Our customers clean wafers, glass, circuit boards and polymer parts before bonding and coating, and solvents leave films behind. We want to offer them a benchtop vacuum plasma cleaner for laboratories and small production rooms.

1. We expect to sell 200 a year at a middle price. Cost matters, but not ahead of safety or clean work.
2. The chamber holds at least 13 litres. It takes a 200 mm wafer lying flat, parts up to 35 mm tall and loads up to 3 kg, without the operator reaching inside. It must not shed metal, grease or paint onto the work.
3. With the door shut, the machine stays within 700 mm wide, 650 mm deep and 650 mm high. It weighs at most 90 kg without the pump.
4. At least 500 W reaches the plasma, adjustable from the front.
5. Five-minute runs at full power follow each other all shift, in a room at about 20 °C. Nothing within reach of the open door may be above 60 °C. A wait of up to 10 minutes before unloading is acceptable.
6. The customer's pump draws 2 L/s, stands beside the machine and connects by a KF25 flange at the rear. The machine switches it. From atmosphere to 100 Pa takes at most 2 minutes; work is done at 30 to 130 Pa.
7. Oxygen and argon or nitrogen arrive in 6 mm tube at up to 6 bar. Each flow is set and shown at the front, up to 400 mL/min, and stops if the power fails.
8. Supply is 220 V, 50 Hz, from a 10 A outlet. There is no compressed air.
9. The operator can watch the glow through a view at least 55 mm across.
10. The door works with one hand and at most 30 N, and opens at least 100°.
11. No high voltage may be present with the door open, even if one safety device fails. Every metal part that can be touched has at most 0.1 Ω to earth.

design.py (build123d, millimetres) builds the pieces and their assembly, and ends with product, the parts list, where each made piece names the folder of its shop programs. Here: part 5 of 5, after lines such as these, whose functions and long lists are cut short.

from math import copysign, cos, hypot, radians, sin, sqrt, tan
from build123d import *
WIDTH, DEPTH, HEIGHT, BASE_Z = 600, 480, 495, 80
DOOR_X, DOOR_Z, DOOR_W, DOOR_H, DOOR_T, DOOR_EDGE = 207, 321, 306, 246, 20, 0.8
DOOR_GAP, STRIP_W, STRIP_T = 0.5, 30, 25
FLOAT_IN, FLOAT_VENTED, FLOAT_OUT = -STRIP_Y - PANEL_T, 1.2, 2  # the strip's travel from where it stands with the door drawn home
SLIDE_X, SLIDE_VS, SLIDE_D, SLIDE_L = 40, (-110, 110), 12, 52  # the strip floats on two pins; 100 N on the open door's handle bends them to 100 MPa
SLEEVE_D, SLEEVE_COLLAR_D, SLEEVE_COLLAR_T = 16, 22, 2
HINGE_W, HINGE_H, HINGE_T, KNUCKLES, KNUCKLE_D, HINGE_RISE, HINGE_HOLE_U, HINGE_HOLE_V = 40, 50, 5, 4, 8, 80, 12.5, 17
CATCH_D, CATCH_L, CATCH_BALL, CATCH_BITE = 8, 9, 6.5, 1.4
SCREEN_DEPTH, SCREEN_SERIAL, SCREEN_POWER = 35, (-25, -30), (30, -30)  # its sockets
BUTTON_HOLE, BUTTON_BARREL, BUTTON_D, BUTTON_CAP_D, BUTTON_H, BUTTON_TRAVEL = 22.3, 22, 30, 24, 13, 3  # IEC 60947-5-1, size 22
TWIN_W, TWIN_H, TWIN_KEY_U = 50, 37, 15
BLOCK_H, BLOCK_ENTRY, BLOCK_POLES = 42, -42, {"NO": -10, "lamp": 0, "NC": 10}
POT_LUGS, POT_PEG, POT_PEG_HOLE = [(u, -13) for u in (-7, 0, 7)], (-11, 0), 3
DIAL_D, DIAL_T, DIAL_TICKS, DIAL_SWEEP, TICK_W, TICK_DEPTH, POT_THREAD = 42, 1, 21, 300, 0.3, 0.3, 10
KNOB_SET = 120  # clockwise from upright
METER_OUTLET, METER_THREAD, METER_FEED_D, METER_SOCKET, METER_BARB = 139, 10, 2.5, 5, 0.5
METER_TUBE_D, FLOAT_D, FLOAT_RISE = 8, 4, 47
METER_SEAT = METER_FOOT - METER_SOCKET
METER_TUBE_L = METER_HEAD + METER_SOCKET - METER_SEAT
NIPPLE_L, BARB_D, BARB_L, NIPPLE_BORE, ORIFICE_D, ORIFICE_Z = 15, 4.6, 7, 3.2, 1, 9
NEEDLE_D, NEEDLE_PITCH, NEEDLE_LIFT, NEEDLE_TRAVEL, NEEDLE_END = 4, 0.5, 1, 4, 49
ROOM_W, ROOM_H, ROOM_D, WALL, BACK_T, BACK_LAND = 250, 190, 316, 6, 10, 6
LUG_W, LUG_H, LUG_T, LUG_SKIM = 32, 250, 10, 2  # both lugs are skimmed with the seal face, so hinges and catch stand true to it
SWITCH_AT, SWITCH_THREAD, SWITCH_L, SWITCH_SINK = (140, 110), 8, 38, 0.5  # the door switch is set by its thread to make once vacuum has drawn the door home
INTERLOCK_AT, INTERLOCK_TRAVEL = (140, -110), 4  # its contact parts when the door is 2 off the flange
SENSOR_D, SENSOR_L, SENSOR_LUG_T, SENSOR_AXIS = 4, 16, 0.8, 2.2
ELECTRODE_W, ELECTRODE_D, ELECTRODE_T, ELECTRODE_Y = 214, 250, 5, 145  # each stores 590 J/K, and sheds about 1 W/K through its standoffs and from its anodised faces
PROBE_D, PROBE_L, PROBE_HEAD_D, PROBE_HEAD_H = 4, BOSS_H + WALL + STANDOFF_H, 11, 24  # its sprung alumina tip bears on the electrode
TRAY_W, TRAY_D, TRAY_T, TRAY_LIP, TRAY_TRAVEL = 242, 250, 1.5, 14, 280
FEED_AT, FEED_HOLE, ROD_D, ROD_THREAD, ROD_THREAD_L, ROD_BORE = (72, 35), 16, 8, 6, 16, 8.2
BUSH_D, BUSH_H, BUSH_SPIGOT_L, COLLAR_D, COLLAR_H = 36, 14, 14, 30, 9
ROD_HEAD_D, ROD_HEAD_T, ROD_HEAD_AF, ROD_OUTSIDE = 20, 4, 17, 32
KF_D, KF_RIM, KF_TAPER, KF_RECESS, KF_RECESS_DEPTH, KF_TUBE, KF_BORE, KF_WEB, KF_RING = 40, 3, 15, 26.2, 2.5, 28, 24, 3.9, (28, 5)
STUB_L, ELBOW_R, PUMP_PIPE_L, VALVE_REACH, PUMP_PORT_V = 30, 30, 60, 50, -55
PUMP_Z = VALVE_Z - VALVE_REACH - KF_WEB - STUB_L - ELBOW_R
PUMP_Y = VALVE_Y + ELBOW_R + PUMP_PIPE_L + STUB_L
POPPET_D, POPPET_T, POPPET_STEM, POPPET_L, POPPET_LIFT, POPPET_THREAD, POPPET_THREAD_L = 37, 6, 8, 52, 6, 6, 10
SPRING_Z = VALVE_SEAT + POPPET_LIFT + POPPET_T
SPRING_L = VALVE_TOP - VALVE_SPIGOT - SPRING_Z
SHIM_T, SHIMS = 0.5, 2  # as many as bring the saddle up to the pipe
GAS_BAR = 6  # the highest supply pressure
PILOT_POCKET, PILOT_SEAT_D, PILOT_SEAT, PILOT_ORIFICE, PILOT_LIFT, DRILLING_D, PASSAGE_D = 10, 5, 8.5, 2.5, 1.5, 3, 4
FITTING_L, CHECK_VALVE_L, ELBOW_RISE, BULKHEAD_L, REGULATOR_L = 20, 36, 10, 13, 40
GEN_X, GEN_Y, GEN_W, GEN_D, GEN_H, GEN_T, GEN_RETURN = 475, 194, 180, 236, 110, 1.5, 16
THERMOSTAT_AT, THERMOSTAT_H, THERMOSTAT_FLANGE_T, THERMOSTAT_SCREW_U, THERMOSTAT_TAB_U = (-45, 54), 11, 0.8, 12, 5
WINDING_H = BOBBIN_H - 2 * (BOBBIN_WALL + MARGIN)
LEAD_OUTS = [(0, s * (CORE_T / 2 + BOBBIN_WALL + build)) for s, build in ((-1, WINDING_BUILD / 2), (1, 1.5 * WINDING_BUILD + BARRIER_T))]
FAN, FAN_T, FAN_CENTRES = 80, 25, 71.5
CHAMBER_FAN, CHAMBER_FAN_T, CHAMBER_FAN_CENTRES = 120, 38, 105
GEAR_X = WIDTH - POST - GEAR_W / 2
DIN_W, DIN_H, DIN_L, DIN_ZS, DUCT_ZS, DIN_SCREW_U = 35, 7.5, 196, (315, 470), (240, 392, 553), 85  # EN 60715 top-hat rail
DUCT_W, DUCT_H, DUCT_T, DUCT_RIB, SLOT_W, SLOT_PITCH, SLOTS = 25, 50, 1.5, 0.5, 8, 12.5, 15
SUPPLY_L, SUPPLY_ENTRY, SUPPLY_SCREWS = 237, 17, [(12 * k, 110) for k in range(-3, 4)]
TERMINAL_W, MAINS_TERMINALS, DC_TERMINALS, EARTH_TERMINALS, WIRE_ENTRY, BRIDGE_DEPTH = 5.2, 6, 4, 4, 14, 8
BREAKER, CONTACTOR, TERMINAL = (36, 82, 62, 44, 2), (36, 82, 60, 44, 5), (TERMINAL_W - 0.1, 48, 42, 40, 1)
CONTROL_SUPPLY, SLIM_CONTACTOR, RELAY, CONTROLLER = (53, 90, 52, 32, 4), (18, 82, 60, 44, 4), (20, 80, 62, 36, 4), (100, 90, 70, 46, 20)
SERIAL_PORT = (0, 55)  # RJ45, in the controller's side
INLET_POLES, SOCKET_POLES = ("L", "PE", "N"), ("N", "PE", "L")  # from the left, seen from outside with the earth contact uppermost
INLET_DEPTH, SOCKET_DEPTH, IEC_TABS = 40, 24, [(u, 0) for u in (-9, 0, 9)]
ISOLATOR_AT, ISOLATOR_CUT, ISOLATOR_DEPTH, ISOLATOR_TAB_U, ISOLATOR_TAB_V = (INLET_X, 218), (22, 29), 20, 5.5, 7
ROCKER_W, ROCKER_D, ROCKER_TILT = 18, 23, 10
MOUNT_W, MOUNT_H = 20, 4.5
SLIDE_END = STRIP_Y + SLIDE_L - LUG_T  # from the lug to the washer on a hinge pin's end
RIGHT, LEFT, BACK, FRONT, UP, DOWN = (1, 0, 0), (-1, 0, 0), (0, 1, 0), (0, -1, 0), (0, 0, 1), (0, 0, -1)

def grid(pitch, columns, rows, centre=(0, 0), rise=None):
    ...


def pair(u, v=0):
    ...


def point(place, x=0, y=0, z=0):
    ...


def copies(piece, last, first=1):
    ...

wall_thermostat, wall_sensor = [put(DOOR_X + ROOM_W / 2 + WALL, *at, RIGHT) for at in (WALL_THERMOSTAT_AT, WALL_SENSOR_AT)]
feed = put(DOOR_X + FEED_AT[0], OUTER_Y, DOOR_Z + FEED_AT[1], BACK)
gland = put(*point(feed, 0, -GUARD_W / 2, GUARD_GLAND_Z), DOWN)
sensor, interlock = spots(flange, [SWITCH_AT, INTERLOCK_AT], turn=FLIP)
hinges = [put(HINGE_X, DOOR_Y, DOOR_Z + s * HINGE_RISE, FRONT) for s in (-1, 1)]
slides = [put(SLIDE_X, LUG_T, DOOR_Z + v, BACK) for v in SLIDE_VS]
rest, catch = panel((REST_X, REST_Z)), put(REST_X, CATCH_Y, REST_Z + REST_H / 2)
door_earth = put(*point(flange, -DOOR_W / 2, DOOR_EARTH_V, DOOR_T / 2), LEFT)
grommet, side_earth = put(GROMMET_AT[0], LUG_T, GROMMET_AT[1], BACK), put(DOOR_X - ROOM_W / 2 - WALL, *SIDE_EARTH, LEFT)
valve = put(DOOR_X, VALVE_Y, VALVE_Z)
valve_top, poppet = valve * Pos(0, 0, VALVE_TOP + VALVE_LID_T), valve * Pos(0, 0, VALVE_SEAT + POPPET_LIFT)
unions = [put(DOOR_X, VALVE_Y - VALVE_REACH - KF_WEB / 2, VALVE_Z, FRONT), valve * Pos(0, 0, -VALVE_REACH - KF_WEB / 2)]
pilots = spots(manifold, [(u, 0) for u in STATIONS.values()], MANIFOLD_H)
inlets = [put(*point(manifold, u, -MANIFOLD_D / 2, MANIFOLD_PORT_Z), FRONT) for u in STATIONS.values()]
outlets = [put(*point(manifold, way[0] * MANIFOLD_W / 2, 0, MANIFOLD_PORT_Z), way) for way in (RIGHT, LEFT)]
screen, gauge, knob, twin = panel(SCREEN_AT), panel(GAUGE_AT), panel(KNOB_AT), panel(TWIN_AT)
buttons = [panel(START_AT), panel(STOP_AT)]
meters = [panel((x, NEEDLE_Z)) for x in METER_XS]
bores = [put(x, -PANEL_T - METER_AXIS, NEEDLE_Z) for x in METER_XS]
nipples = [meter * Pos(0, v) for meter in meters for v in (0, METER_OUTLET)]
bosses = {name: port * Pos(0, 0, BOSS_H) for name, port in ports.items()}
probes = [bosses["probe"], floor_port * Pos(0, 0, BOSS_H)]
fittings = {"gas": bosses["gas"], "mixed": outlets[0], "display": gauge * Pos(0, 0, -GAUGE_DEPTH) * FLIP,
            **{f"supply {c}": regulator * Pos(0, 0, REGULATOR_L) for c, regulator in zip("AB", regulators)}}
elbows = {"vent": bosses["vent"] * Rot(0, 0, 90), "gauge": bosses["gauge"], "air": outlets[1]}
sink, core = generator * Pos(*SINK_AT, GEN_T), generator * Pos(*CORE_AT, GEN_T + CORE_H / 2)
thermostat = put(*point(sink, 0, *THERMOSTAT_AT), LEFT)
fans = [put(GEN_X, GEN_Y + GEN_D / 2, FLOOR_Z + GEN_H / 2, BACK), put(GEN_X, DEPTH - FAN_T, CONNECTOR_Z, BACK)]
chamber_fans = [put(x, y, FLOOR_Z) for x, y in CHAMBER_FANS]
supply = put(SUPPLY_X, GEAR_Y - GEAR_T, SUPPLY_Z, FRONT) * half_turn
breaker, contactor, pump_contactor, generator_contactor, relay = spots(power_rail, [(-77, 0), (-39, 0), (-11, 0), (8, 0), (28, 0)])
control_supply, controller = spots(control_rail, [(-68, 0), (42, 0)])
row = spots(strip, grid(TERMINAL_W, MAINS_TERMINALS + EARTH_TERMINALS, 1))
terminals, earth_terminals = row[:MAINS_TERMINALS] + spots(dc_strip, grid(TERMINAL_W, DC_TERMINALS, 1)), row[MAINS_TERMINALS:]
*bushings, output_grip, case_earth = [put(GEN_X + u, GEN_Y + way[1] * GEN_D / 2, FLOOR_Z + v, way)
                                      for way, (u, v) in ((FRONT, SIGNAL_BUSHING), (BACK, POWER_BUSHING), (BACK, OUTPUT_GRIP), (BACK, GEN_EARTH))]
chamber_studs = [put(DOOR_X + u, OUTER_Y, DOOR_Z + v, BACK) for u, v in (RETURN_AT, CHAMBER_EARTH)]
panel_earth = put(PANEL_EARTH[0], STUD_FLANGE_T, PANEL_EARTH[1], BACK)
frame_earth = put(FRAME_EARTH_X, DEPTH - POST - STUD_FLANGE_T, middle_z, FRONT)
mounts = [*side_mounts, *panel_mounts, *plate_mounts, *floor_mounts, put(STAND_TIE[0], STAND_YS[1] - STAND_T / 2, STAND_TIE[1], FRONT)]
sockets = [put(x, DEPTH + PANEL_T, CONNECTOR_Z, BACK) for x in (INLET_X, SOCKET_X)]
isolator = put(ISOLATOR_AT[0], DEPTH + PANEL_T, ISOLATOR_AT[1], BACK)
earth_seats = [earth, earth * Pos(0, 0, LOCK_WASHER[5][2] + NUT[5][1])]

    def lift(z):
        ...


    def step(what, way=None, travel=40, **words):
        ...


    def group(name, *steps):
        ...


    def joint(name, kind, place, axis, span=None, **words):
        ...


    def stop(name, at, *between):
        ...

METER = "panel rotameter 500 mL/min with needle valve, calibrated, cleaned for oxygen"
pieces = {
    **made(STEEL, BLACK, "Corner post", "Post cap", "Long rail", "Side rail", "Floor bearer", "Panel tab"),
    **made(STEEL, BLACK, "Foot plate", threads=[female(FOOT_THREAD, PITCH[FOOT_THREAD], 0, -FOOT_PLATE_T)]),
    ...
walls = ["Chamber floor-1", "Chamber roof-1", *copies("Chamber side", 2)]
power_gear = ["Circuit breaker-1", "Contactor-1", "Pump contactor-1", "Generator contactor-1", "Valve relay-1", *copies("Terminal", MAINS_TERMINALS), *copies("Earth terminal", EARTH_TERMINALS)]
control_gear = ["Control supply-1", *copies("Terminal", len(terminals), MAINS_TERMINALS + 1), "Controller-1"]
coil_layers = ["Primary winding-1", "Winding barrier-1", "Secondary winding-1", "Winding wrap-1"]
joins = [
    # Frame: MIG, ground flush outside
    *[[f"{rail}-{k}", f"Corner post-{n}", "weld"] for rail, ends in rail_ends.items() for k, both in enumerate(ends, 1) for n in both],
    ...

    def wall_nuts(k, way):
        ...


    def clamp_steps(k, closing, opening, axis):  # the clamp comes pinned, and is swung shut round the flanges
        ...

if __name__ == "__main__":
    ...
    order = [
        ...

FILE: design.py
        group("ring 1", step("Centring ring-1"), step("KF O-ring-1", BACK)),
        step("@ring 1", BACK),
        step("@valve", path=[[0, 10, 0], [0, 0, 380]]),
        *clamp_steps(1, DOWN, UP, BACK),
        group("ring 2", step("Centring ring-2"), step("KF O-ring-2", DOWN)),
        step("@ring 2", DOWN),
        group("pump line", step("Pump elbow-1"), step("KF25 stub-3", UP), step("Pump pipe-1", BACK), step("KF25 stub-4", BACK)),
        step("@pump line", path=[[0, 0, -6], [0, 130, 0]]),
        *clamp_steps(2, FRONT, BACK, DOWN),
        *[step(piece, FRONT, 80) for piece in (*copies("Saddle shim", SHIMS), "Pipe saddle-1")],
        step("Saddle cap-1", UP, 20),
        step(copies("Saddle screw", 2), UP, 70),

        group(
            "switchgear",
            step("Switchgear plate-1"),
            step(copies("Rail nut", 10), FRONT),
            step("Tie mount-7", LEFT),
            step(["Tie mount-10", "Cable bushing-3", *copies("DIN rail", 2), *copies("Wire duct", 3)], BACK),
            step(copies("Rail screw", 10), BACK, 60),
            step("Generator supply-1", FRONT),
            step(copies("Supply screw", 4), BACK),
            *[step(device, LEFT, 220) for device in power_gear + control_gear],
            step(copies("Long bridge", 2) + copies("Short bridge", 2), BACK)),
        step("@switchgear", path=[[0, -30, 0], [0, 0, HEIGHT]]),
        step(copies("Floor screw", 6, 5), UP),
        step("Frame screw-11", LEFT, 20),
        group(
            "generator",
            step("Generator case-1"),
            step(copies("Lid nut", 4) + copies("Board standoff", 5) + copies("Case stud", 4), DOWN, 15),
            step(["Cable bushing-1", "Case stud-5"], FRONT),
            step(["Cable bushing-2", "Strain relief-1"], BACK),  # the relief is squeezed on its leads, and goes in with them
            step(["Fan frame-1", "Fan rotor-1"], BACK),
            step(copies("Fan screw", 4), path=[[0, -46, 0], [-GEN_W, 0, 0]]),
            step(copies("Fan nut", 4), BACK),
            group(
                "bridge",
                step("Heat sink-1"),
                step(copies("Thermal pad", 4), LEFT),
                step([*copies("Transistor", 4), "Thermostat-1"], LEFT),
                step(copies("Transistor screw", 4) + copies("Thermostat screw", 2), LEFT),
                step("Generator board-1", DOWN)),
            step("@bridge", UP, 120),
            step(copies("Board screw", 5) + copies("Case nut", 2), UP),
            group(
                "transformer",
                step("Bobbin-1"),
                *[step(layer, in_place="wound") for layer in coil_layers],
                step("Core half-1", DOWN),
                step("Core half-2", UP)),
            step("@transformer", path=[[0, 0, 15], [-140, 0, 0]]),
            step("Core strap-1", UP, 120),
            step(copies("Case nut", 4, 3), UP)),
        step("@generator", path=[[0, 0, 8], [0, -30, 0], [0, 0, 40], [0, -360, 0]]),
        step(copies("Floor screw", 4), UP),
        step(copies("Tie mount", 4) + copies("Tie mount", 9, 8), RIGHT, 20),

        group(
            "front",
            step("Front panel-1"),
            step("Panel stud-1", BACK),
            step(copies("Tie mount", 6, 5), BACK),
            step(["Touch screen-1", "Screen glass-1", *copies("Screen lens", 3)], FRONT, 50),
            step(copies("Screen clamp", 2), UP),
            step(copies("Screen clamp", 4, 3), DOWN),
            step(copies("Screen screw", 4), BACK),
            step(["Pressure gauge-1", "Gauge glass-1", *copies("Gauge key", 3)], FRONT, 50),
            step(["Gauge clip-1", "Hose fitting-3"], BACK),
            step(["Potentiometer-1", "Potentiometer shaft-1"], BACK),
            step("Dial-1", FRONT),
            step("Potentiometer nut-1", FRONT),
            step(["Power knob-1", "Power knob cap-1"], FRONT),
            step("Knob screw-1", (-sin(radians(KNOB_SET)), 0, -cos(radians(KNOB_SET))), 15),
            step(["Button body-1", "Button bezel-1", "Start button-1"], FRONT),
            step(["Button body-2", "Button bezel-2", "Stop button-1"], FRONT),
            step(["Twin body-1", "Twin rim-1", "Twin lamp-1", "On key-1", "Off key-1"], FRONT),
            step(copies("Button nut", 3), BACK),
            step(copies("Contact block", 3), BACK),
            *[step([f"{name}-{k}" for name, piece in pieces.items() if piece.get("bought") == METER], FRONT) for k in (1, 2)],
            step(copies("Meter nut", 4), BACK),
            step(copies("Hose nut", 4), BACK)),  # each is slid on its hose, and tightened when that is laid
        step("@front", FRONT, 90),
        step(copies("Panel screw", 4), FRONT),
        group("rest", step("Door rest-1"), step(["Catch body-1", "Catch ball-1"], UP)),
        step("@rest", FRONT),
        *[step(copies(piece, 2), path=[[0, 40, 0], [-340, 0, 0]]) for piece in ("Rest washer", "Rest screw")],
        group("strip", step("Hinge strip-1"), step(copies("Hinge pin", 2), BACK)),
        step("@strip", FRONT, 60),
        *[step(copies(piece, 2), path=[[0, 60, 0], [-80, 0, 0]]) for piece in ("Hinge spring", "Hinge washer", "Hinge bolt")],
        step("Tray-1", FRONT, ROOM_D),
        group(
            "door",
            step("Door-1"),
            step("Striker-1", DOWN),
            step(copies("Striker screw", 2), DOWN),
            step("Window O-ring-1", FRONT),
            step("Window-1", FRONT),
            step(["Window cushion-1", *copies("Bezel O-ring", 4)], FRONT),
            step(["Viewport bezel-1", "Handle-1"], FRONT),
            step(copies("Handle screw", 2), FRONT),
            step(["Door seal-1", *copies("Bezel screw", 4)], BACK),
            *[step([f"Fixed leaf-{k}", f"Door leaf-{k}"], FRONT) for k in (1, 2)],
            step(copies("Hinge screw", 8, 5), FRONT),
            step("Bonding washer-7", LEFT),
            step("Bonding screw-1", LEFT)),  # it takes the earth lead's lug as the door is offered up
        step("@door", path=[[0, 0, 2], [4, 0, 0], [0, -50, 0]]),
        step(copies("Hinge screw", 4), FRONT),

        group(
            "connectors",
            step("Connector panel-1"),
            step(["Earth stud-1", "Mains inlet-1", "Pump socket-1", *copies("Gas bulkhead", 2)], BACK, 60),
            step(copies("Socket screw", 4), BACK),
            step(copies("Socket nut", 4), FRONT, 60),
            step(["Mains switch-1", "Mains rocker-1"], BACK),
            step(copies("Bulkhead nut", 2), FRONT),
            step(copies("Gas regulator", 2), FRONT),
            step(copies("Hose fitting", 5, 4), FRONT),
            step(["Fan frame-2", "Fan rotor-2"], FRONT),
            step(copies("Fan screw", 8, 5), BACK),
            step(copies("Fan nut", 8, 5), FRONT)),
        step("@connectors", BACK, 90),
        step(copies("Panel screw", 8, 5), BACK),

        # Hoses and wires are laid; their lugs are then tightened, and their covers shut
        *[step(f"Earth {piece}-{k}", FRONT) for k in (1, 2) for piece in ("washer", "nut")],
        *[step(f"Bonding {piece}-{k}", path=[[0, y, 0], [0, 0, HEIGHT]]) for k, y in enumerate((100, 100, 50, 120, -25), 1) for piece in ("washer", "nut")],
        *[step(f"Bonding {piece}-6", LEFT, 90) for piece in ("washer", "nut")],
        step("Rod washer-2", BACK, 20),
        step("Rod nut-3", BACK, 20),
        step("Terminal guard-1", path=[[0, 36, 0], [0, 0, 270]]),
        *wall_nuts(3, BACK),
        step("Generator lid-1", path=[[0, -16, 0], [0, 0, 130], [230, 0, 0]]),
        step(copies("Lid screw", 4), UP),
        step(copies("Duct lid", 2), path=[[0, 10, 0], [250, 0, 0]]),
        step("Duct lid-3", path=[[0, 10, 0], [0, 0, 60]]),
        *[step(what, way) for k, (cover, way) in enumerate((("Rear cover-1", BACK), ("Side cover-1", LEFT), ("Side cover-2", RIGHT), ("Top cover-1", UP)), 3)
          for what in (cover, copies("Panel screw", 4 * k, 4 * k - 3))],
    ]

    needle_span = [360 * (end - NEEDLE_LIFT) / NEEDLE_PITCH for end in (0, NEEDLE_TRAVEL)]
    float_seat = sqrt(FLOAT_D ** 2 - METER_FEED_D ** 2) / 2
    float_span = [round(METER_SEAT + float_seat - FLOAT_RISE, 2), round(METER_SEAT + METER_TUBE_L - float_seat - FLOAT_RISE, 2)]
    keys = {"start": ("Start button-1", "Button body-1", buttons[0]), "stop": ("Stop button-1", "Button body-2", buttons[1]),
            "mains on": ("On key-1", "Twin body-1", twin * Pos(-TWIN_KEY_U, 0)), "mains off": ("Off key-1", "Twin body-1", twin * Pos(TWIN_KEY_U, 0))}
    valves = {"gas valve A": -PILOT_LIFT, "gas valve B": -PILOT_LIFT, "vent valve": 0}  # where each is shut
    channels = list(enumerate("AB", 1))
    blowers = {name: (f"{piece} frame-{k}", f"{piece} rotor-{k}", place, torque)
               for piece, places, torque, names in (("Fan", fans, 0.004, ("generator fan", "cabinet fan")), ("Chamber fan", chamber_fans, 0.012, ("left chamber fan", "right chamber fan")))
               for k, (name, place) in enumerate(zip(names, places), 1)}

    # Hoses and wires

    def end(copy, by, at, out, **words):
        return {"on": copy, "by": by, "at": at, "out": out, **words}

    def normal(place, way=1):
        return [round(way * c) for c in place.z_axis.direction]

    def mouth(copy, place, z):
        return end(copy, "fitting", point(place, z=z), normal(place, copysign(1, z)))

    def ring(copy, thread, place, out, **words):
        return end(copy, f"ring M{thread}", point(place), out, row=normal(place), **words)

    def leads(copy, at, out, row=RIGHT, pitch=2):
        return end(copy, "lead", at, out, row=row, pitch=pitch)

    def pins(copy, by, out, places):
        return end(copy, by, [sum(c) / len(c) for c in zip(*places.values())], out, pins={str(pin): at for pin, at in places.items()})

    def screws(copy, side, *poles):
        """Terminals of a unit on a rail, counted from the left as seen from behind. Two wires at one pole share a twin ferrule."""
        place, (w, h, _, shoulder, count) = on_rails[copy]
        entries = grid(w / count, count, 1, (0, side[2] * h / 2))
        return pins(copy, "ferrule", side, {pole: point(place, *entries[pole - 1], shoulder - WIRE_ENTRY) for pole in poles or [1]})

    def contacts(k, side, *poles):
        """One side of a button's block."""
        place = [*buttons, twin][k - 1]
        return pins(f"Contact block-{k}", "ferrule", side, {pole: point(place, BLOCK_POLES[pole], side[2] * BLOCK_H / 2, BLOCK_ENTRY) for pole in poles})

    def spades(copy, place):
        """The two tabs of a thermostat."""
        return pins(copy, "spade 4.8", normal(place), {k: point(place, *tab, THERMOSTAT_H) for k, tab in enumerate(pair(THERMOSTAT_TAB_U), 1)})

    def fork(at, along):
        return {"at": at, "along": along}

    def tie(k, d):
        """A tie on that mount, round a bundle of that diameter."""
        return {"tie": f"Tie mount-{k}", "at": point(mounts[k - 1], z=MOUNT_H + d / 2), "along": [round(c) for c in mounts[k - 1].x_axis.direction]}

    def run(*via, **words):
        """Wires bent by hand along the points, which give their length."""
        return {"via": list(via), "dressed": True, **words}

    def harness(name, ends, runs, holds=None, in_ducts=(), sleeved=(), **conductors):
        """in_ducts: (duct, y and rise of the trunk in it, {end: the slot that it leaves by, from the left}). The fork at a slot is named "duct/slot".
        sleeved: the ends and forks that are reached in a sleeve, as 24 V wires need a second insulation among mains wires."""
        holds, runs = dict(holds or {}), list(runs)
        for k, y, rise, slots in in_ducts:
            trunk = {n: [GEAR_X + (n - SLOTS // 2) * SLOT_PITCH, y, DUCT_ZS[k - 1] + rise] for n in slots.values()}
            forks = sorted(set(sorted(slots.values())[:-1]))
            holds.update({f"{k}/{n}": fork(trunk[n], RIGHT) for n in forks})
            runs += [run(f"{k}/{a}", f"{k}/{b}", **{"in": f"Wire duct-{k}"}) for a, b in zip(forks, forks[1:])]
            for key, n in slots.items():
                way_out = [trunk[n][0], ends[key]["at"][1], DUCT_ZS[k - 1] - ends[key]["out"][2] * DUCT_W / 2]
                runs.append(run(f"{k}/{n}", way_out, key) if n in forks else run(f"{k}/{forks[-1]}", trunk[n], way_out, key))
        runs = [{**way, "cover": "grey sleeve"} if way["via"][-1] in sleeved else way for way in runs] if sleeved else runs
        return {"name": name, "after": "Panel screw-8", "ends": ends, "holds": holds, "runs": runs, **conductors}

    def hose(name, start, finish, *way, **holds):
        return harness(name, {"a": start, "b": finish}, [["a", *way, "b"]], holds, cables=[{"kind": "PTFE hose", "d": 6, "from": "a", "to": "b"}])

    def mains(net, live, neutral, amps, mm2=1.5):
        return [[f"L{net}", *live, f"{mm2} mm2 brown", amps], [f"N{net}", *neutral, f"{mm2} mm2 blue", amps]]

    def earthing(*pairs):
        return [["PE", f"{a}.1", b if "." in b else f"{b}.1", "1.5 mm2 green-yellow"] for a, b in pairs]

    def control(net, forth, home, amps, size="AWG22"):
        return [[net, *forth, f"{size} red" if net == "+24V" else f"{size} white", amps], ["0V", *home, f"{size} black", amps]]

    union = {name: mouth(f"Hose fitting-{k}", place, FITTING_L) for k, (name, place) in enumerate(fittings.items(), 1)}
    union |= {name: mouth(f"Hose elbow-{k}", place * lift(ELBOW_RISE) * Rot(0, 90, 0), FITTING_L) for k, (name, place) in enumerate(elbows.items(), 1)}
    union |= {c: mouth(f"Check valve-{k}", inlets[k - 1], CHECK_VALVE_L) for k, c in channels}
    barb = [mouth(f"Meter body-{k // 2 + 1}", place, -NIPPLE_L - BARB_L) for k, place in enumerate(nipples)]
    hoses = [
        hose("Gas A supply", union["supply A"], barb[0], 220, [100, 345, 170], [150, 307, 130], "t", 390, [280, 302, 147], [303, 268, 169], [335, 180, 177], [374, 100, 177], t=tie(11, 6)),
        hose("Gas B supply", union["supply B"], barb[2], 175, [133, 365, 180], [165, 333, 135], "t", 430, [295, 318, 150], [316, 268, 173], [345, 180, 187], [372, 115, 192], [375, 78, 192], t=tie(12, 6)),
        hose("Gas A metered", barb[1], union["A"], 395, [386, 110, 345], [365, 140, 440], [260, 140, 445]),
        hose("Gas B metered", barb[3], union["B"], 400, [412, 120, 345], [385, 156, 450], [285, 156, 450]),
        hose("Process gas", union["mixed"], union["gas"], 330, [330, 215, 475], [270, 130, 510], [215, 70, 505]),
        hose("Vent air", union["air"], union["vent"], 100),
        hose("Gauge line", union["gauge"], union["display"], 100),
    ]

    on_rails = {"Circuit breaker-1": (breaker, BREAKER), "Contactor-1": (contactor, CONTACTOR), "Valve relay-1": (relay, RELAY),
                "Pump contactor-1": (pump_contactor, SLIM_CONTACTOR), "Generator contactor-1": (generator_contactor, SLIM_CONTACTOR),
                "Control supply-1": (control_supply, CONTROL_SUPPLY), "Controller-1": (controller, CONTROLLER),
                **{f"{piece}-{k}": (place, TERMINAL) for piece, places in (("Terminal", terminals), ("Earth terminal", earth_terminals)) for k, place in enumerate(places, 1)}}
    mains_strip = dict(zip(("L1", "L2", "L3", "N1", "N2", "N3", "PE1", "PE2", "PE3", "PE4"), power_gear[-len(row):]))
    dc_blocks = dict(zip(("P1", "P2", "M1", "M2"), control_gear[1:]))
    supply_screws = dict(zip(("P2", "P1", "M2", "M1", "PE", "N", "L"), [point(supply, u, SUPPLY_L / 2, SUPPLY_ENTRY) for u, _ in SUPPLY_SCREWS]))
    inlet_tabs, socket_tabs = [{pole: point(place, *tab, -depth) for pole, tab in zip(poles, IEC_TABS)}
                               for place, depth, poles in zip(sockets, (INLET_DEPTH, SOCKET_DEPTH), (INLET_POLES, SOCKET_POLES))]

    switch_in, switch_out = [pins("Mains switch-1", "spade 6.3", FRONT, {pole: point(isolator, *tab, -ISOLATOR_DEPTH) for pole, tab in zip("LN", pair(ISOLATOR_TAB_U, v))})
                             for v in (-ISOLATOR_TAB_V, ISOLATOR_TAB_V)]

    def some(places, *names):
        return {name: places[name] for name in names}

    # 220 V, 7 A: inlet, mains switch, 10 A breaker, main contactor, terminals; from these the pump, the two supplies and the pump valve
    inlet_leads = harness(
        "Inlet leads",
        {"inlet": pins("Mains inlet-1", "spade 6.3", FRONT, inlet_tabs), "switch": switch_in, "stud": ring("Earth stud-1", 5, earth_seats[0], RIGHT)},
        [run("inlet", [388, 404, 180], "split"),
         run("split", [388, 404, 211], "switch"),
         run("split", [380, 404, 206], [360, 412, 208], [345, 445, 208], [310, 476, 210], "stud")],
        {"split": fork([388, 404, 194], UP)},
        wires=[*mains("_IN", ("inlet.L", "switch.L"), ("inlet.N", "switch.N"), 7), *earthing(("stud", "inlet.PE"))])
    # It lies along the hinge, in the strip's rebate
    door_lead = harness(
        "Door earth",
        {"chamber": ring("Side stud-1", 4, side_earth, FRONT, fitted_in_place=True), "door": ring("Door-1", 4, door_earth, UP)},
        [["chamber", 70, "grommet", 167, [49, -12, 390], [49, -8, 330], "door"]],
        {"grommet": {"by": "Lead grommet-1", "at": point(grommet, z=-LUG_T / 2), "along": FRONT}},
        wires=[["PE", "chamber.1", "door.1", "1.5 mm2 silicone green-yellow"]], after="Hinge bolt-2")
    mains_feed = harness(
        "Mains feed",
        {"switch": switch_out, "socket": pins("Pump socket-1", "spade 6.3", FRONT, socket_tabs),
         "stud": ring("Earth stud-1", 5, earth_seats[1], DOWN), "case": ring("Case stud-5", 4, case_earth, UP),
         "supply": pins("Generator supply-1", "ferrule", DOWN, some(supply_screws, "L", "N", "PE", "M1")),
         "breaker": screws("Circuit breaker-1", DOWN, 1, 2), "main": screws("Contactor-1", DOWN, 1, 2, 3), "pump": screws("Pump contactor-1", DOWN, 1, 2),
         "generator": screws("Generator contactor-1", DOWN, 1, 2), "relay": screws("Valve relay-1", DOWN, 1, 2),
         **{name: screws(copy, DOWN) for name, copy in mains_strip.items() if name != "N3"}},
        [run("1/0", [362, 375, 240], "rear"),
         run("rear", [322, 400, 190], "socket"),
         run("rear", [290, 415, 215], [268, 448, 170], [268, 473, 170], "stud"),
         run("1/0", [385.5, 360, 252], [385, 358, 274], [385, 325, 274], [438, 323, 282], "supply"),
         run("1/1", [398, 375, 227], [398, 378, 208], [394, 396, 210], [390, 402, 224], [388, 422, 225], "switch"),
         run("1/4", [435.5, 375, 227], [428, 365, 188], [419, 320, 185], "case")],
        {"rear": fork([340, 392, 230], LEFT)},
        [(1, 375, 0, {"PE4": 0, "PE3": 0, "PE2": 1, "PE1": 1, "N2": 2, "N1": 2, "L3": 3, "L2": 3, "L1": 4, "relay": 5, "generator": 7, "pump": 8, "main": 11, "breaker": 13})],
        wires=[*mains("_SWITCHED", ("switch.L", "breaker.1"), ("switch.N", "breaker.2"), 7),
               *mains("", ("main.1", "L1.1"), ("main.2", "N1.1"), 7),
               *mains("_GENERATOR", ("generator.1", "supply.L"), ("generator.2", "supply.N"), 3.6),
               *mains("", ("L2.1", "relay.1"), ("N2.1", "relay.2"), 0.04, 1),
               *mains("_PUMP", ("pump.1", "socket.L"), ("pump.2", "socket.N"), 2.5),
               ["L", "L3.1", "main.3", "1 mm2 brown", 0.03],
               *earthing(("PE1", "stud"), ("PE2", "socket.PE"), ("PE3", "supply.PE"), ("PE4", "case")),
               *earthing(("PE3", "supply.M1"))])  # the 48 V side is earthed, should the transformer break down
    # The on key pulls the main contactor in; its third pole then holds it, through the off key
    distribution = harness(
        "Mains distribution",
        {"breaker": screws("Circuit breaker-1", UP, 1, 2), "main": screws("Contactor-1", UP, 1, 2), "latch": screws("Contactor-1", UP, 3, 4, 5),
         "pump": screws("Pump contactor-1", UP, 1, 2), "generator": screws("Generator contactor-1", UP, 1, 2), "relay": screws("Valve relay-1", UP, 1, 2),
         "supply": screws("Control supply-1", DOWN, 1, 2), **{name: screws(copy, UP) for name, copy in mains_strip.items()},
         "valve": leads("Valve solenoid-1", point(valve_top, 14, 0, 85), RIGHT, BACK, 3),
         "chamber": ring("Back stud-4", 4, chamber_studs[1], RIGHT), "panel": ring("Panel stud-1", 4, panel_earth, LEFT), "frame": ring("Frame stud-1", 4, frame_earth, UP),
         "keys": contacts(3, UP, "NO", "lamp", "NC"), "keyed": contacts(3, DOWN, "NO", "lamp", "NC")},
        [run("2/0", "out"),
         run("out", [330, 385, 392], "valve", cover="sleeve"),
         run("out", [352, 352, 370], "down", cover="spiral"),
         run("down", [345, 322, 283], "chamber"),
         run("down", [350, 365, 298], [332, 445, 298], "frame"),
         run("down", [354, 325, 272], "t1", "t2", [352, 75, 268], "front", cover="spiral"),
         run("front", [410, 20, 251], "panel"),
         run("front", "twin", cover="spiral"),
         run("twin", [466, 40, 245], "keys"),
         run("twin", [466, 62, 235], [466, 64, 150], [466, 52, 135], "keyed")],
        {"out": fork([362, 358, 388], LEFT), "down": fork([354, 345, 310], DOWN), "t1": tie(3, 10), "t2": tie(4, 10),
         "front": fork([400, 52, 258], RIGHT), "twin": fork([445, 48, 256], RIGHT)},
        [(2, 358, -4, {"PE4": 0, "PE3": 0, "PE2": 1, "PE1": 1, "N3": 2, "N2": 2, "N1": 2, "L3": 3, "L2": 3, "L1": 3, "relay": 5, "generator": 7, "pump": 8, "latch": 10, "main": 11, "breaker": 13, "supply": 13})],
        wires=[*mains("_FUSED", ("breaker.1", "main.1"), ("breaker.2", "main.2"), 7),
               *mains("_FUSED", ("breaker.1", "keys.NO"), ("breaker.2", "latch.5"), 0.03, 1),
               *[["HOLD", "latch.3", f"keyed.{pole}", "1 mm2 red", 0.03] for pole in ("NO", "NC")],
               ["COIL", "keys.NC", "latch.4", "1 mm2 red", 0.03],
               *mains("", ("L1.1", "pump.1"), ("N1.1", "pump.2"), 2.5),
               *mains("", ("L1.1", "generator.1"), ("N1.1", "generator.2"), 3.6),
               *mains("", ("L2.1", "supply.1"), ("N2.1", "supply.2"), 0.4, 1),
               *mains("", ("L3.1", "keys.lamp"), ("N3.1", "keyed.lamp"), 0.01, 1),
               *mains("_VALVE", ("relay.1", "valve.1"), ("relay.2", "valve.2"), 0.04, 1),
               *earthing(("PE1", "chamber"), ("PE2", "panel"), ("PE3", "valve.3"), ("PE4", "frame"))])

    # 24 V, 2.5 A: controller, screen, sensors, buttons, coils and fans
    signals = harness(
        "Control",
        {"supply": screws("Control supply-1", UP, 1, 2, 3, 4), **{name: screws(copy, UP) for name, copy in dc_blocks.items()},
         "power": screws("Controller-1", UP, 1, 2), "sensors": screws("Controller-1", UP, *range(3, 9)),
         "status": screws("Controller-1", UP, *range(9, 13)), "keys": screws("Controller-1", UP, *range(13, 17)), "heat": screws("Controller-1", UP, *range(17, 21)),
         "coils": screws("Controller-1", DOWN, *range(1, 7)), "pilots": screws("Controller-1", DOWN, *range(7, 13)), "run": screws("Controller-1", DOWN, *range(15, 19)),
         "pump": screws("Pump contactor-1", UP, 3, 4), "generator": screws("Generator contactor-1", UP, 3, 4), "relay": screws("Valve relay-1", UP, 3, 4),
         "interlock": leads("Interlock switch-1", point(interlock, z=SWITCH_SINK + SWITCH_L), BACK),
         "port": end("Controller-1", "RJ45", point(controller, CONTROLLER[0] / 2 + 1, *SERIAL_PORT), LEFT),
         **{f"v{k}": leads(f"Pilot coil-{k}", point(pilot, 0, 19, 20), BACK) for k, pilot in enumerate(pilots, 1)},
         "door": leads("Door switch-1", point(sensor, z=SWITCH_SINK + SWITCH_L), BACK, pitch=1.6), "gauge": leads("Pressure gauge-1", point(gauge, 0, -12, -24), BACK),
         "serial": end("Touch screen-1", "D-sub 9", point(screen, *SCREEN_SERIAL, -SCREEN_DEPTH), BACK, row=UP, exit=LEFT),
         "screen": end("Touch screen-1", "pluggable 5.08 2", point(screen, *SCREEN_POWER, -SCREEN_DEPTH), BACK, row=RIGHT),
         "start": contacts(1, UP, "NO", "lamp"), "started": contacts(1, DOWN, "NO", "lamp"), "stop": contacts(2, UP, "NC"), "stopped": contacts(2, DOWN, "NC"),
         "knob": pins("Potentiometer-1", "solder", DOWN, {k: point(knob, u, v - 4, -7.5) for k, (u, v) in enumerate(POT_LUGS, 1)}),
         "wall": spades("Wall thermostat-1", wall_thermostat), "sink": {**spades("Thermostat-1", thermostat), "fitted_in_place": True},
         "probe": leads("Electrode probe-1", point(bosses["probe"], z=PROBE_HEAD_H), UP), "lug": leads("Wall sensor-1", point(wall_sensor, 0, SENSOR_L, SENSOR_AXIS), UP, BACK, 1.6),
         "J3": {"board": "Generator board-1", "ref": "J3", "fitted_in_place": True}, "J4": {"board": "Generator board-1", "ref": "J4", "fitted_in_place": True}},
        [run("3/1", [365, 372, 553], [362, 330, 545], "t0", "upper", cover="spiral"),
         run("upper", [335, 318, 462], "valves", cover="spiral"),
         *[run("valves", [point(pilot)[0], 305, 484], f"v{k}") for k, pilot in enumerate(pilots, 1)],
         run("upper", [358, 318, 420], "lower", cover="spiral"),
         run("2/1", [366, 378, 399], [356, 345, 410], "lower", cover="spiral"),
         run("port", [325, 404, 470], [328, 345, 425], [350, 318, 402], "lower"),
         run("lower", [385, 250, 385], [398, 218, 352], "wall"),
         run("lower", [348, 270, 385], [341, 250, 378], "lug", cover="twisted"),
         run("lower", "t1", "t2", "sensing", cover="spiral"),
         run("sensing", [340, 66, 432], [305, 65, 478], [255, 65, 482], "probe", cover="twisted"),
         run("sensing", [350, 60, 428], "door"),
         run("sensing", [390, 50, 428], "gauge"),
         run("sensing", [400, 56, 412], "serial"),
         run("sensing", [395, 25, 372], "t3", "panel", cover="spiral"),
         run("panel", [510, 65, 380], [524, 72, 408], "screen"),
         run("panel", [500, 9, 352], "t4", "upper row", cover="spiral"),
         run("upper row", [512, 38, 330], [528, 40, 332], "start"),
         run("upper row", "lower row", cover="spiral"),
         run("lower row", [522, 40, 240], "started"),
         run("lower row", [480, 10, 240], [466, 6, 246], "knob"),
         run("lower row", [520, 28, 232], [544, 38, 230], "stop"),
         run("lower row", [505, 38, 160], [525, 40, 146], [544, 40, 150], "stopped"),
         run("lower row", [490, 22, 226], "inner", cover="spiral"),
         run("inner", [400, 40, 218], [368, 46, 206], [349, 46, 207], "interlock", cover="sleeve"),
         run("inner", [443, 24, 220], [440, 50, 202], [440, 95, 202], "board", cover="spiral"),
         run("board", [440, 126, 168], [465, 129, 172], "sink"),
         run("board", "J3"),
         run("board", "J4")],
        {"t0": tie(7, 9), "t1": tie(1, 13), "t2": tie(2, 13), "t3": tie(5, 10), "t4": tie(6, 10),
         "upper": fork([361, 325, 475], DOWN), "valves": fork([275, 312, 480], LEFT), "lower": fork([350, 290, 400], FRONT), "sensing": fork([350, 80, 400], FRONT),
         "panel": fork([475, 10, 365], RIGHT), "upper row": fork([500, 14, 305], DOWN), "lower row": fork([500, 24, 255], DOWN),
         "inner": fork([465, 22, 223], LEFT), "board": fork([422, 117, 175], DOWN)},
        [(3, 376, 0, {"heat": 1, "keys": 2, "status": 4, "sensors": 5, "power": 7, "M2": 8, "M1": 9, "P2": 9, "P1": 10, "supply": 12}),
         (2, 378, 5, {"run": 1, "pilots": 4, "relay": 4, "coils": 6, "generator": 6, "pump": 7})],
        sleeved=["2/4", "2/6", "relay", "generator", "pump"],
        wires=[*control("+24V", ("supply.1", "P1.1"), ("supply.3", "M1.1"), 1),
               *control("+24V", ("supply.2", "power.1"), ("supply.4", "power.2"), 1),
               *control("+24V", ("P2.1", "screen.1"), ("M2.1", "screen.2"), 0.2),
               *control("+24V", ("sensors.3", "door.1"), ("sensors.4", "door.2"), 0.03), ["DOOR", "door.3", "sensors.5", "AWG22 white", 0.01],
               *control("+24V", ("sensors.6", "gauge.1"), ("sensors.7", "gauge.2"), 0.04), ["VACUUM", "gauge.3", "sensors.8", "AWG22 white", 0.01],
               ["+24V", "keys.13", "start.NO", "AWG22 red", 0.01], ["START", "started.NO", "keys.14", "AWG22 white", 0.01],
               ["+24V", "keys.15", "stop.NC", "AWG22 red", 0.01], ["STOP", "stopped.NC", "keys.16", "AWG22 white", 0.01],
               *control("PUMP", ("coils.1", "pump.3"), ("coils.2", "pump.4"), 0.15, "AWG22 600 V"),
               ["ARM", "coils.3", "interlock.1", "AWG22 600 V white", 0.15],
               *control("ARMED", ("interlock.2", "generator.3"), ("coils.4", "generator.4"), 0.15, "AWG22 600 V"),
               *control("VALVE", ("coils.5", "relay.3"), ("coils.6", "relay.4"), 0.03, "AWG22 600 V"),
               *[wire for k, net in enumerate(("GAS_A", "GAS_B", "VENT"), 1) for wire in control(net, (f"pilots.{5 + 2 * k}", f"v{k}.1"), (f"pilots.{6 + 2 * k}", f"v{k}.2"), 0.17)],
               *control("LAMP", ("run.15", "start.lamp"), ("run.16", "started.lamp"), 0.02),
               ["RUN", "run.17", "wall.1", "AWG22 white", 0.02], ["RUN_COOL", "wall.2", "sink.1", "AWG22 white", 0.02],
               *control("ENABLE", ("sink.2", "J3.1"), ("run.18", "J3.2"), 0.01), ["ENABLE", "sink.2", "status.12", "AWG22 white", 0.01],
               *control("DOOR", ("sensors.5", "J3.3"), ("sensors.4", "J3.4"), 0.01),
               ["+24V", "status.9", "J3.5", "AWG22 red", 0.02], ["LIVE", "J3.6", "status.10", "AWG22 white", 0.01], ["GLOW", "J3.7", "status.11", "AWG22 white", 0.01],
               *control("ELECTRODE_HEAT", ("heat.17", "probe.1"), ("heat.18", "probe.2"), 0.001, "AWG24"),
               *control("WALL_HEAT", ("heat.19", "lug.1"), ("heat.20", "lug.2"), 0.001, "AWG24"),
               *[[net, f"knob.{k}", f"J4.{k}", f"AWG22 {colour}", 0.001] for k, (net, colour) in enumerate((("KNOB_LOW", "orange"), ("WIPER", "violet"), ("KNOB_HIGH", "grey")), 1)]],
        cables=[{"kind": "screened RS-485 data cable", "d": 4.5, "from": "port", "to": "serial"}])
    cooling = harness(
        "Fans",
        {"heat": screws("Controller-1", DOWN, 13, 14), "probe": leads("Electrode probe-2", point(probes[1], z=PROBE_HEAD_H), DOWN),  # the lower electrode's sensor is by the chamber fans
         **{name: screws(copy, DOWN) for name, copy in dc_blocks.items()},
         **{f"fan{k}": leads(f"Fan frame-{k}", point(fans[k - 1], -FAN / 2, 0, FAN_T / 2), RIGHT, UP) for k in (1, 2)},
         **{f"fan{k + 2}": leads(f"Chamber fan frame-{k}", point(fan, 0, CHAMBER_FAN / 2, CHAMBER_FAN_T / 2), BACK, UP) for k, fan in enumerate(chamber_fans, 1)}},
        [run("2/10", [572, 378, 397], [583, 360, 395], [582, 326, 380], "t1", "t2", [582, 330, 200], [582, 355, 190], "split", cover="sleeve"),
         run("split", [540, 350, 176], [535, 326, 172], "fan1", cover="twisted"),
         run("split", [545, 420, 182], [538, 466, 180], "fan2", cover="twisted"),
         run("split", [540, 378, 170], [525, 385, 124], "t3", [345, 385, 124], "t4", [348, 292, 125], [373, 282, 136], [373, 255, 136], "under", cover="sleeve"),
         run("under", [269, 255, 136], "fan4", cover="twisted"),
         run("under", "t5", [145, 258, 136], "fan3", cover="twisted"),
         run("under", [280, 253, 142], [259, 249, 158], "probe", cover="twisted")],
        {"t1": tie(8, 7), "t2": tie(9, 7), "t3": tie(13, 6), "t4": tie(14, 6), "t5": tie(15, 4), "split": fork([560, 368, 185], LEFT), "under": fork([305, 257, 136], LEFT)},
        [(2, 386, 5, {"heat": 2, "M2": 9, "M1": 9, "P2": 10, "P1": 10})],
        sleeved=["2/9", "2/10"],
        wires=[wire for k, (n, amps) in enumerate(((1, 0.1), (2, 0.1), (1, 0.3), (2, 0.3)), 1) for wire in control("+24V", (f"P{n}.1", f"fan{k}.1"), (f"M{n}.1", f"fan{k}.2"), amps)]
        + control("LOWER_HEAT", ("heat.13", "probe.1"), ("heat.14", "probe.2"), 0.001, "AWG24"))

    # 48 V, 14 A to the bridge, and up to 35 A in the primary; 770 V, up to 2.2 A at 40 kHz from the secondary to the electrodes, and back from the chamber
    bus = harness(
        "Generator supply",
        {"supply": pins("Generator supply-1", "ferrule", DOWN, some(supply_screws, "P1", "M2")), "J1": {"board": "Generator board-1", "ref": "J1", "fitted_in_place": True}},
        [run("supply", [482, 325, 280], [533, 330, 250], [533, 331, 204], [533, 285, 202], [470, 232, 200], "J1")],
        wires=[["VIN", "supply.P1", "J1.1", "AWG12 red", 14], ["GND", "supply.M2", "J1.2", "AWG12 black", 14]])

    primary = harness(
        "Primary leads",
        {"coil": leads("Primary winding-1", point(core, *LEAD_OUTS[0], WINDING_H / 2), UP, pitch=5), "J2": {"board": "Generator board-1", "ref": "J2", "out": UP}},
        [run("coil", [465, 257, 204], [436, 235, 204], [438, 185, 200], [453, 151, 190], "J2")],
        wires=[["PRIMARY", "J2.1", "coil.1", "6 mm2 PTFE white", 35], ["SENSED", "J2.2", "coil.2", "6 mm2 PTFE black", 35]], after="Case nut-4")
    output = harness(
        "Electrode feed",
        {"coil": leads("Secondary winding-1", point(core, *LEAD_OUTS[1], WINDING_H / 2), UP, pitch=6),
         "rod": ring("Feedthrough rod-1", ROD_THREAD, feed * lift(BUSH_H + ROD_HEAD_T), DOWN, fitted_in_place=True),
         "chamber": ring("Back stud-3", 4, chamber_studs[0], RIGHT, fitted_in_place=True)},
        [["coil", 110, [460, 288, 200], [440, 275, 204], [417, 292, 202], "grip", 63, [417, 335, 202], "t1", 90, "split"],
         ["split", 95, [279, 339, 265], "gland", 41, "rod"],
         run("split", [285, 322, 254], "chamber")],
        {"grip": {"by": "Strain relief-1", "at": point(output_grip, z=-GEN_T), "along": BACK}, "t1": tie(10, 7),
         "split": fork([310, 340, 230], LEFT), "gland": {"by": "Guard gland-1", "at": point(gland, z=15), "along": UP}},
        wires=[["RETURN_HV", "coil.2", "chamber.1", "1 mm2 silicone black", 2.2]],
        cables=[{"kind": "1x0.75 silicone high-voltage cable 3 kV", "d": 4, "from": "coil", "to": "rod", "cores": [["HV", "1", "1", "red", 2.2]]}])
    looms = [inlet_leads, door_lead, mains_feed, distribution, signals, cooling, bus, primary, output]

    product = {
        "name": "Benchtop vacuum plasma cleaner",
        "yearly": 200,
        "pieces": pieces,
        "bodies": {
            "cabinet": ["Corner post-1"],
            "hinge float": ["Hinge strip-1", *copies("Hinge pin", 2), *copies("Hinge bolt", 2), *copies("Hinge washer", 2), *copies("Fixed leaf", 2), *copies("Hinge screw", 4)],
            "door": ["Door-1", "Door seal-1", "Window O-ring-1", "Window-1", "Window cushion-1", "Viewport bezel-1", *copies("Bezel O-ring", 4), *copies("Bezel screw", 4),
                     "Handle-1", *copies("Handle screw", 2), *copies("Door leaf", 2), *copies("Hinge screw", 8, 5),
                     "Striker-1", *copies("Striker screw", 2), "Bonding washer-7", "Bonding screw-1"],
            "catch": ["Catch ball-1"],
            "interlock": ["Interlock plunger-1"],
            "tray": ["Tray-1"],
            "isolator": ["Mains rocker-1"],
            "pump valve": ["Poppet-1", "Poppet O-ring-1", "Valve armature-1"],
            "power": ["Potentiometer shaft-1", "Power knob-1", "Power knob cap-1", "Knob screw-1"],
            **{name: [f"Pilot plunger-{k}"] for k, name in enumerate(valves, 1)},
            **{f"needle {c}": [f"{piece}-{k}" for piece in ("Needle", "Needle knob", "Needle knob cap")] for k, c in channels},
            **{f"float {c}": [f"Float-{k}"] for k, c in channels},
            **{name: [cap] for name, (cap, _, _) in keys.items()},
            **{name: [rotor] for name, (_, rotor, _, _) in blowers.items()},
        },
        "joins": joins,
        "joints": [
            joint("hinge float", "slide", Pos(SLIDE_X, LUG_T, DOOR_Z), FRONT, [-FLOAT_IN, FLOAT_OUT], after={"door": 110}),
            joint("door", "hinge", hinges[0] * lift(HINGE_T), DOWN, [0, 180], on="hinge float", holds_by=["Catch ball-1", "Striker-1"]),
            joint("catch", "slide", catch, UP, [-CATCH_BITE - DOOR_GAP, 0]),
            joint("interlock", "slide", interlock, FRONT, [0, INTERLOCK_TRAVEL]),
            joint("tray", "slide", Pos(DOOR_X, ELECTRODE_Y, DOOR_Z), FRONT, [0, TRAY_TRAVEL], after={"door": 110}, comes_out=True),
            joint("pump valve", "slide", poppet, UP, [-POPPET_LIFT, 0]),
            joint("power", "hinge", knob, BACK, [-DIAL_SWEEP / 2 - KNOB_SET, DIAL_SWEEP / 2 - KNOB_SET], holds_by=["Potentiometer-1", "Potentiometer shaft-1"]),
            joint("isolator", "hinge", isolator, LEFT, [0, 2 * ROCKER_TILT], holds_by=["Mains switch-1", "Mains rocker-1"]),
            *[joint(name, "slide", pilot, UP, [shut, shut + PILOT_LIFT]) for (name, shut), pilot in zip(valves.items(), pilots)],
            *[joint(f"needle {c}", "screw", meters[k - 1], FRONT, needle_span, pitch=NEEDLE_PITCH, holds_by=[f"Needle-{k}", f"Meter body-{k}"]) for k, c in channels],
            *[joint(f"float {c}", "slide", bores[k - 1] * lift(FLOAT_RISE), UP, float_span, holds_by="load") for k, c in channels],
            *[joint(name, "slide", place, BACK, [0, BUTTON_TRAVEL]) for name, (_, _, place) in keys.items()],
            *[joint(name, "hinge", place, normal(place)) for name, (_, _, place, _) in blowers.items()],
        ],
        "stops": [
            stop("hinge float", -FLOAT_IN, "Hinge strip-1", "Front panel-1"),
            stop("hinge float", FLOAT_OUT, "Hinge washer-1", "Hinge sleeve-1"),
            stop("door", 0, "Door-1", "Chamber flange-1"),
            stop("door", 180, "Door leaf-1", "Fixed leaf-1"),
            stop("tray", 0, "Tray-1", "Tray rail-1"),
            stop("pump valve", -POPPET_LIFT, "Poppet-1", "Valve body-1"),  # its ring, squeezed 13 to 18%, keeps the metal 0.3 to 0.5 off the seat
            stop("pump valve", 0, "Valve armature-1", "Valve solenoid-1"),
            *[stop(name, shut, f"Pilot plunger-{k}", "Gas manifold-1") for k, (name, shut) in enumerate(valves.items(), 1)],
            *[stop(name, shut + PILOT_LIFT, f"Pilot plunger-{k}", f"Pilot coil-{k}") for k, (name, shut) in enumerate(valves.items(), 1)],
            *[stop(f"needle {c}", needle_span[0], f"Needle-{k}", f"Meter body-{k}") for k, c in channels],
            *[stop(f"float {c}", at, f"Float-{k}", f"Meter body-{k}") for k, c in channels for at in float_span],
            *[stop(name, BUTTON_TRAVEL, cap, body) for name, (cap, body, _) in keys.items()],
        ],
        "followers": [{"joint": "catch", "between": ["Catch ball-1", "Striker-1"], "toward": 1},
                      {"joint": "interlock", "between": ["Interlock plunger-1", "Door-1"], "toward": 1}],
        "springs": [
            {"copy": "Poppet spring-1", "from": ["pump valve", point(valve, z=SPRING_Z)], "to": ["cabinet", point(valve, z=SPRING_Z + SPRING_L)]},
            *[{"copy": f"Hinge spring-{k}", "from": ["cabinet", point(slide, z=SLEEVE_COLLAR_T)], "to": ["hinge float", point(slide, z=SLIDE_END)]} for k, slide in enumerate(slides, 1)],
        ],
        "drives": [
            {"joint": "pump valve", "by": ["Valve solenoid-1", "Valve armature-1"], "rated": 200, "peak": 250, "speed": 60, "brake": False},
            *[{"joint": name, "by": [f"Pilot coil-{k}", f"Pilot plunger-{k}"], "rated": 6, "peak": 10, "speed": 100, "brake": False} for k, name in enumerate(valves, 1)],
            *[{"joint": name, "by": [frame, rotor], "rated": torque, "peak": 2 * torque, "speed": 16200, "brake": False} for name, (frame, rotor, _, torque) in blowers.items()],
        ],
        "tools": [{"on": "Tray-1", "at": [DOOR_X, ELECTRODE_Y, DOOR_Z + TRAY_T], "payload_kg": 3}],
        "carries": [{"on": ["Tray-1"], "newtons": 30}],
        # Supply        Source                             Loads, and what switches or reads them                  Harness
        # 220 V 7 A     inlet, mains switch,               control supply; generator supply and pump socket 2.5 A, Inlet leads, Mains feed,
        #               10 A breaker, contactor            each by its contactor; pump valve, by its relay;        Mains distribution
        #                                                  on and off keys and lamp
        # 24 V 2.5 A    control supply                     controller and screen; its inputs: door switch, vacuum  Control
        #                                                  switch, start, stop, thermostats, bus live, glow, and
        #                                                  the temperatures of both electrodes and wall; its
        #                                                  outputs: three gas valves, pump contactor, relay, lamp,
        #                                                  generator enable, and the generator contactor through
        #                                                  the interlock switch
        #                                                  four fans, always on, and the lower electrode's sensor  Fans
        # 48 V 14 A     generator supply, minus earthed,   bridge and primary, by enable, door switch, arc trip    Generator supply, Primary leads
        #               20 A fuse                          and the thermostats on chamber and heat sink
        # 770 V 2.2 A   secondary winding                  electrodes, and back through plasma and chamber         Electrode feed
        # The door stops the high voltage in two separate ways: its switch shuts the gate drivers down, and its interlock takes the mains off the
        # generator. The controller drops that contactor before it vents, and won't vent while the bus reads live. A run that loses its glow or a
        # thermostat ends with an alarm, and needs a new start; so does one that hasn't struck in 3 s.
        # From 52 C on the wall or 120 C on either electrode the controller pulses the enable, in cycles of 2 s, and counts only the time that is lit:
        # a long run takes longer, and is finished. The wall's thermostat is the second cut-out. After a run the controller vents to half an
        # atmosphere, which still holds the door with 2.8 kN, and lets the rest in once both electrodes are under 60 C. Without power it stays shut.
        # There is no latching emergency stop: the red off key drops the contactor, and every valve springs shut. The covers come off with a tool only,
        # and have no interlock, as the high voltage lies under a screwed guard and lid of its own. They carry nothing electric, and are earthed
        # through the bare seats of their screws.
        "harnesses": hoses + looms,
        "order": order,
        "show": [
            {"move": {"stop": BUTTON_TRAVEL, "power": -200, "pump valve": -POPPET_LIFT, "gas valve A": -PILOT_LIFT, "gas valve B": -PILOT_LIFT,
                      "float A": float_span[0], "float B": float_span[0]}, "seconds": 0.5},
            {"move": {"stop": 0, "vent valve": PILOT_LIFT, "hinge float": FLOAT_VENTED}, "seconds": 0.3},
            {"move": {"door": 110, "hinge float": -FLOAT_IN}, "seconds": 1.1},
            {"move": {"tray": 165}, "seconds": 0.8},
            {"move": {"tray": 0}, "seconds": 0.8},
            {"move": {"door": 0, "vent valve": 0, "hinge float": FLOAT_VENTED}, "seconds": 1.1},
            {"move": {"start": BUTTON_TRAVEL, "pump valve": 0, "hinge float": 0}, "seconds": 0.3},
            {"move": {"start": 0, "gas valve A": 0, "gas valve B": 0, "needle A": 180, "needle B": 90, "float A": 40, "float B": 22, "power": 0,
                      **dict.fromkeys(blowers, 1440)}, "seconds": 1},
            {"light": True, "seconds": 0.8},
        ],
        "spec": {
            "grams": 68000,
            "volts": 220,
            "watts": 1500,
            "mbar": 0.3,
            "bar": GAS_BAR,
            "wafer": 200,
            "range_c": [15, 60],
            "meets": ["O2 plasma", "Ar", "N2"],
            "vacuum": [*walls, "Chamber back-1", "Chamber flange-1", "Door-1", "Window-1", "Valve body-1", "Valve bonnet-1", "Pump pipe-1"],
            "wetted": ["Tray-1", *copies("Tray rail", 2), *copies("Electrode", 2), "Electrode link-1", "Gas baffle-1", "Port sieve-1", "Feedthrough collar-1", "Door seal-1", "Gas manifold-1"],
            "mates": [
                ["KF25 stub-4", "KF25 flange", [DOOR_X, PUMP_Y, PUMP_Z], BACK],
                ["KF25 stub-1", "KF25 flange", point(unions[0], z=KF_WEB / 2), BACK],
                ["Valve body-1", "KF25 flange", point(valve, z=-VALVE_REACH), DOWN],
                ["Port boss-1", "G1/8"],
            ],
            "loads": [{"in": copy, "bar": GAS_BAR} for copy in ("Gas manifold-1", *copies("Meter tube", 2))],
            "flows": [
                {"of": "air", "bar": 1, "in": point(unions[0], z=20), "out": [DOOR_X, PUMP_Y - 5, PUMP_Z], "open": {"pump valve": 0}, "shut": {"pump valve": -POPPET_LIFT}},
                {"of": "oxygen", "bar": GAS_BAR, "in": point(inlets[0], z=15), "out": point(outlets[0], z=15), "open": {"gas valve A": 0, "gas valve B": -PILOT_LIFT}, "shut": {"gas valve A": -PILOT_LIFT, "gas valve B": -PILOT_LIFT}},
                {"of": "air", "bar": 1, "in": point(inlets[2], z=2), "out": point(outlets[1], z=5), "open": {"vent valve": PILOT_LIFT}, "shut": {"vent valve": 0}},
            ],
        },
    }
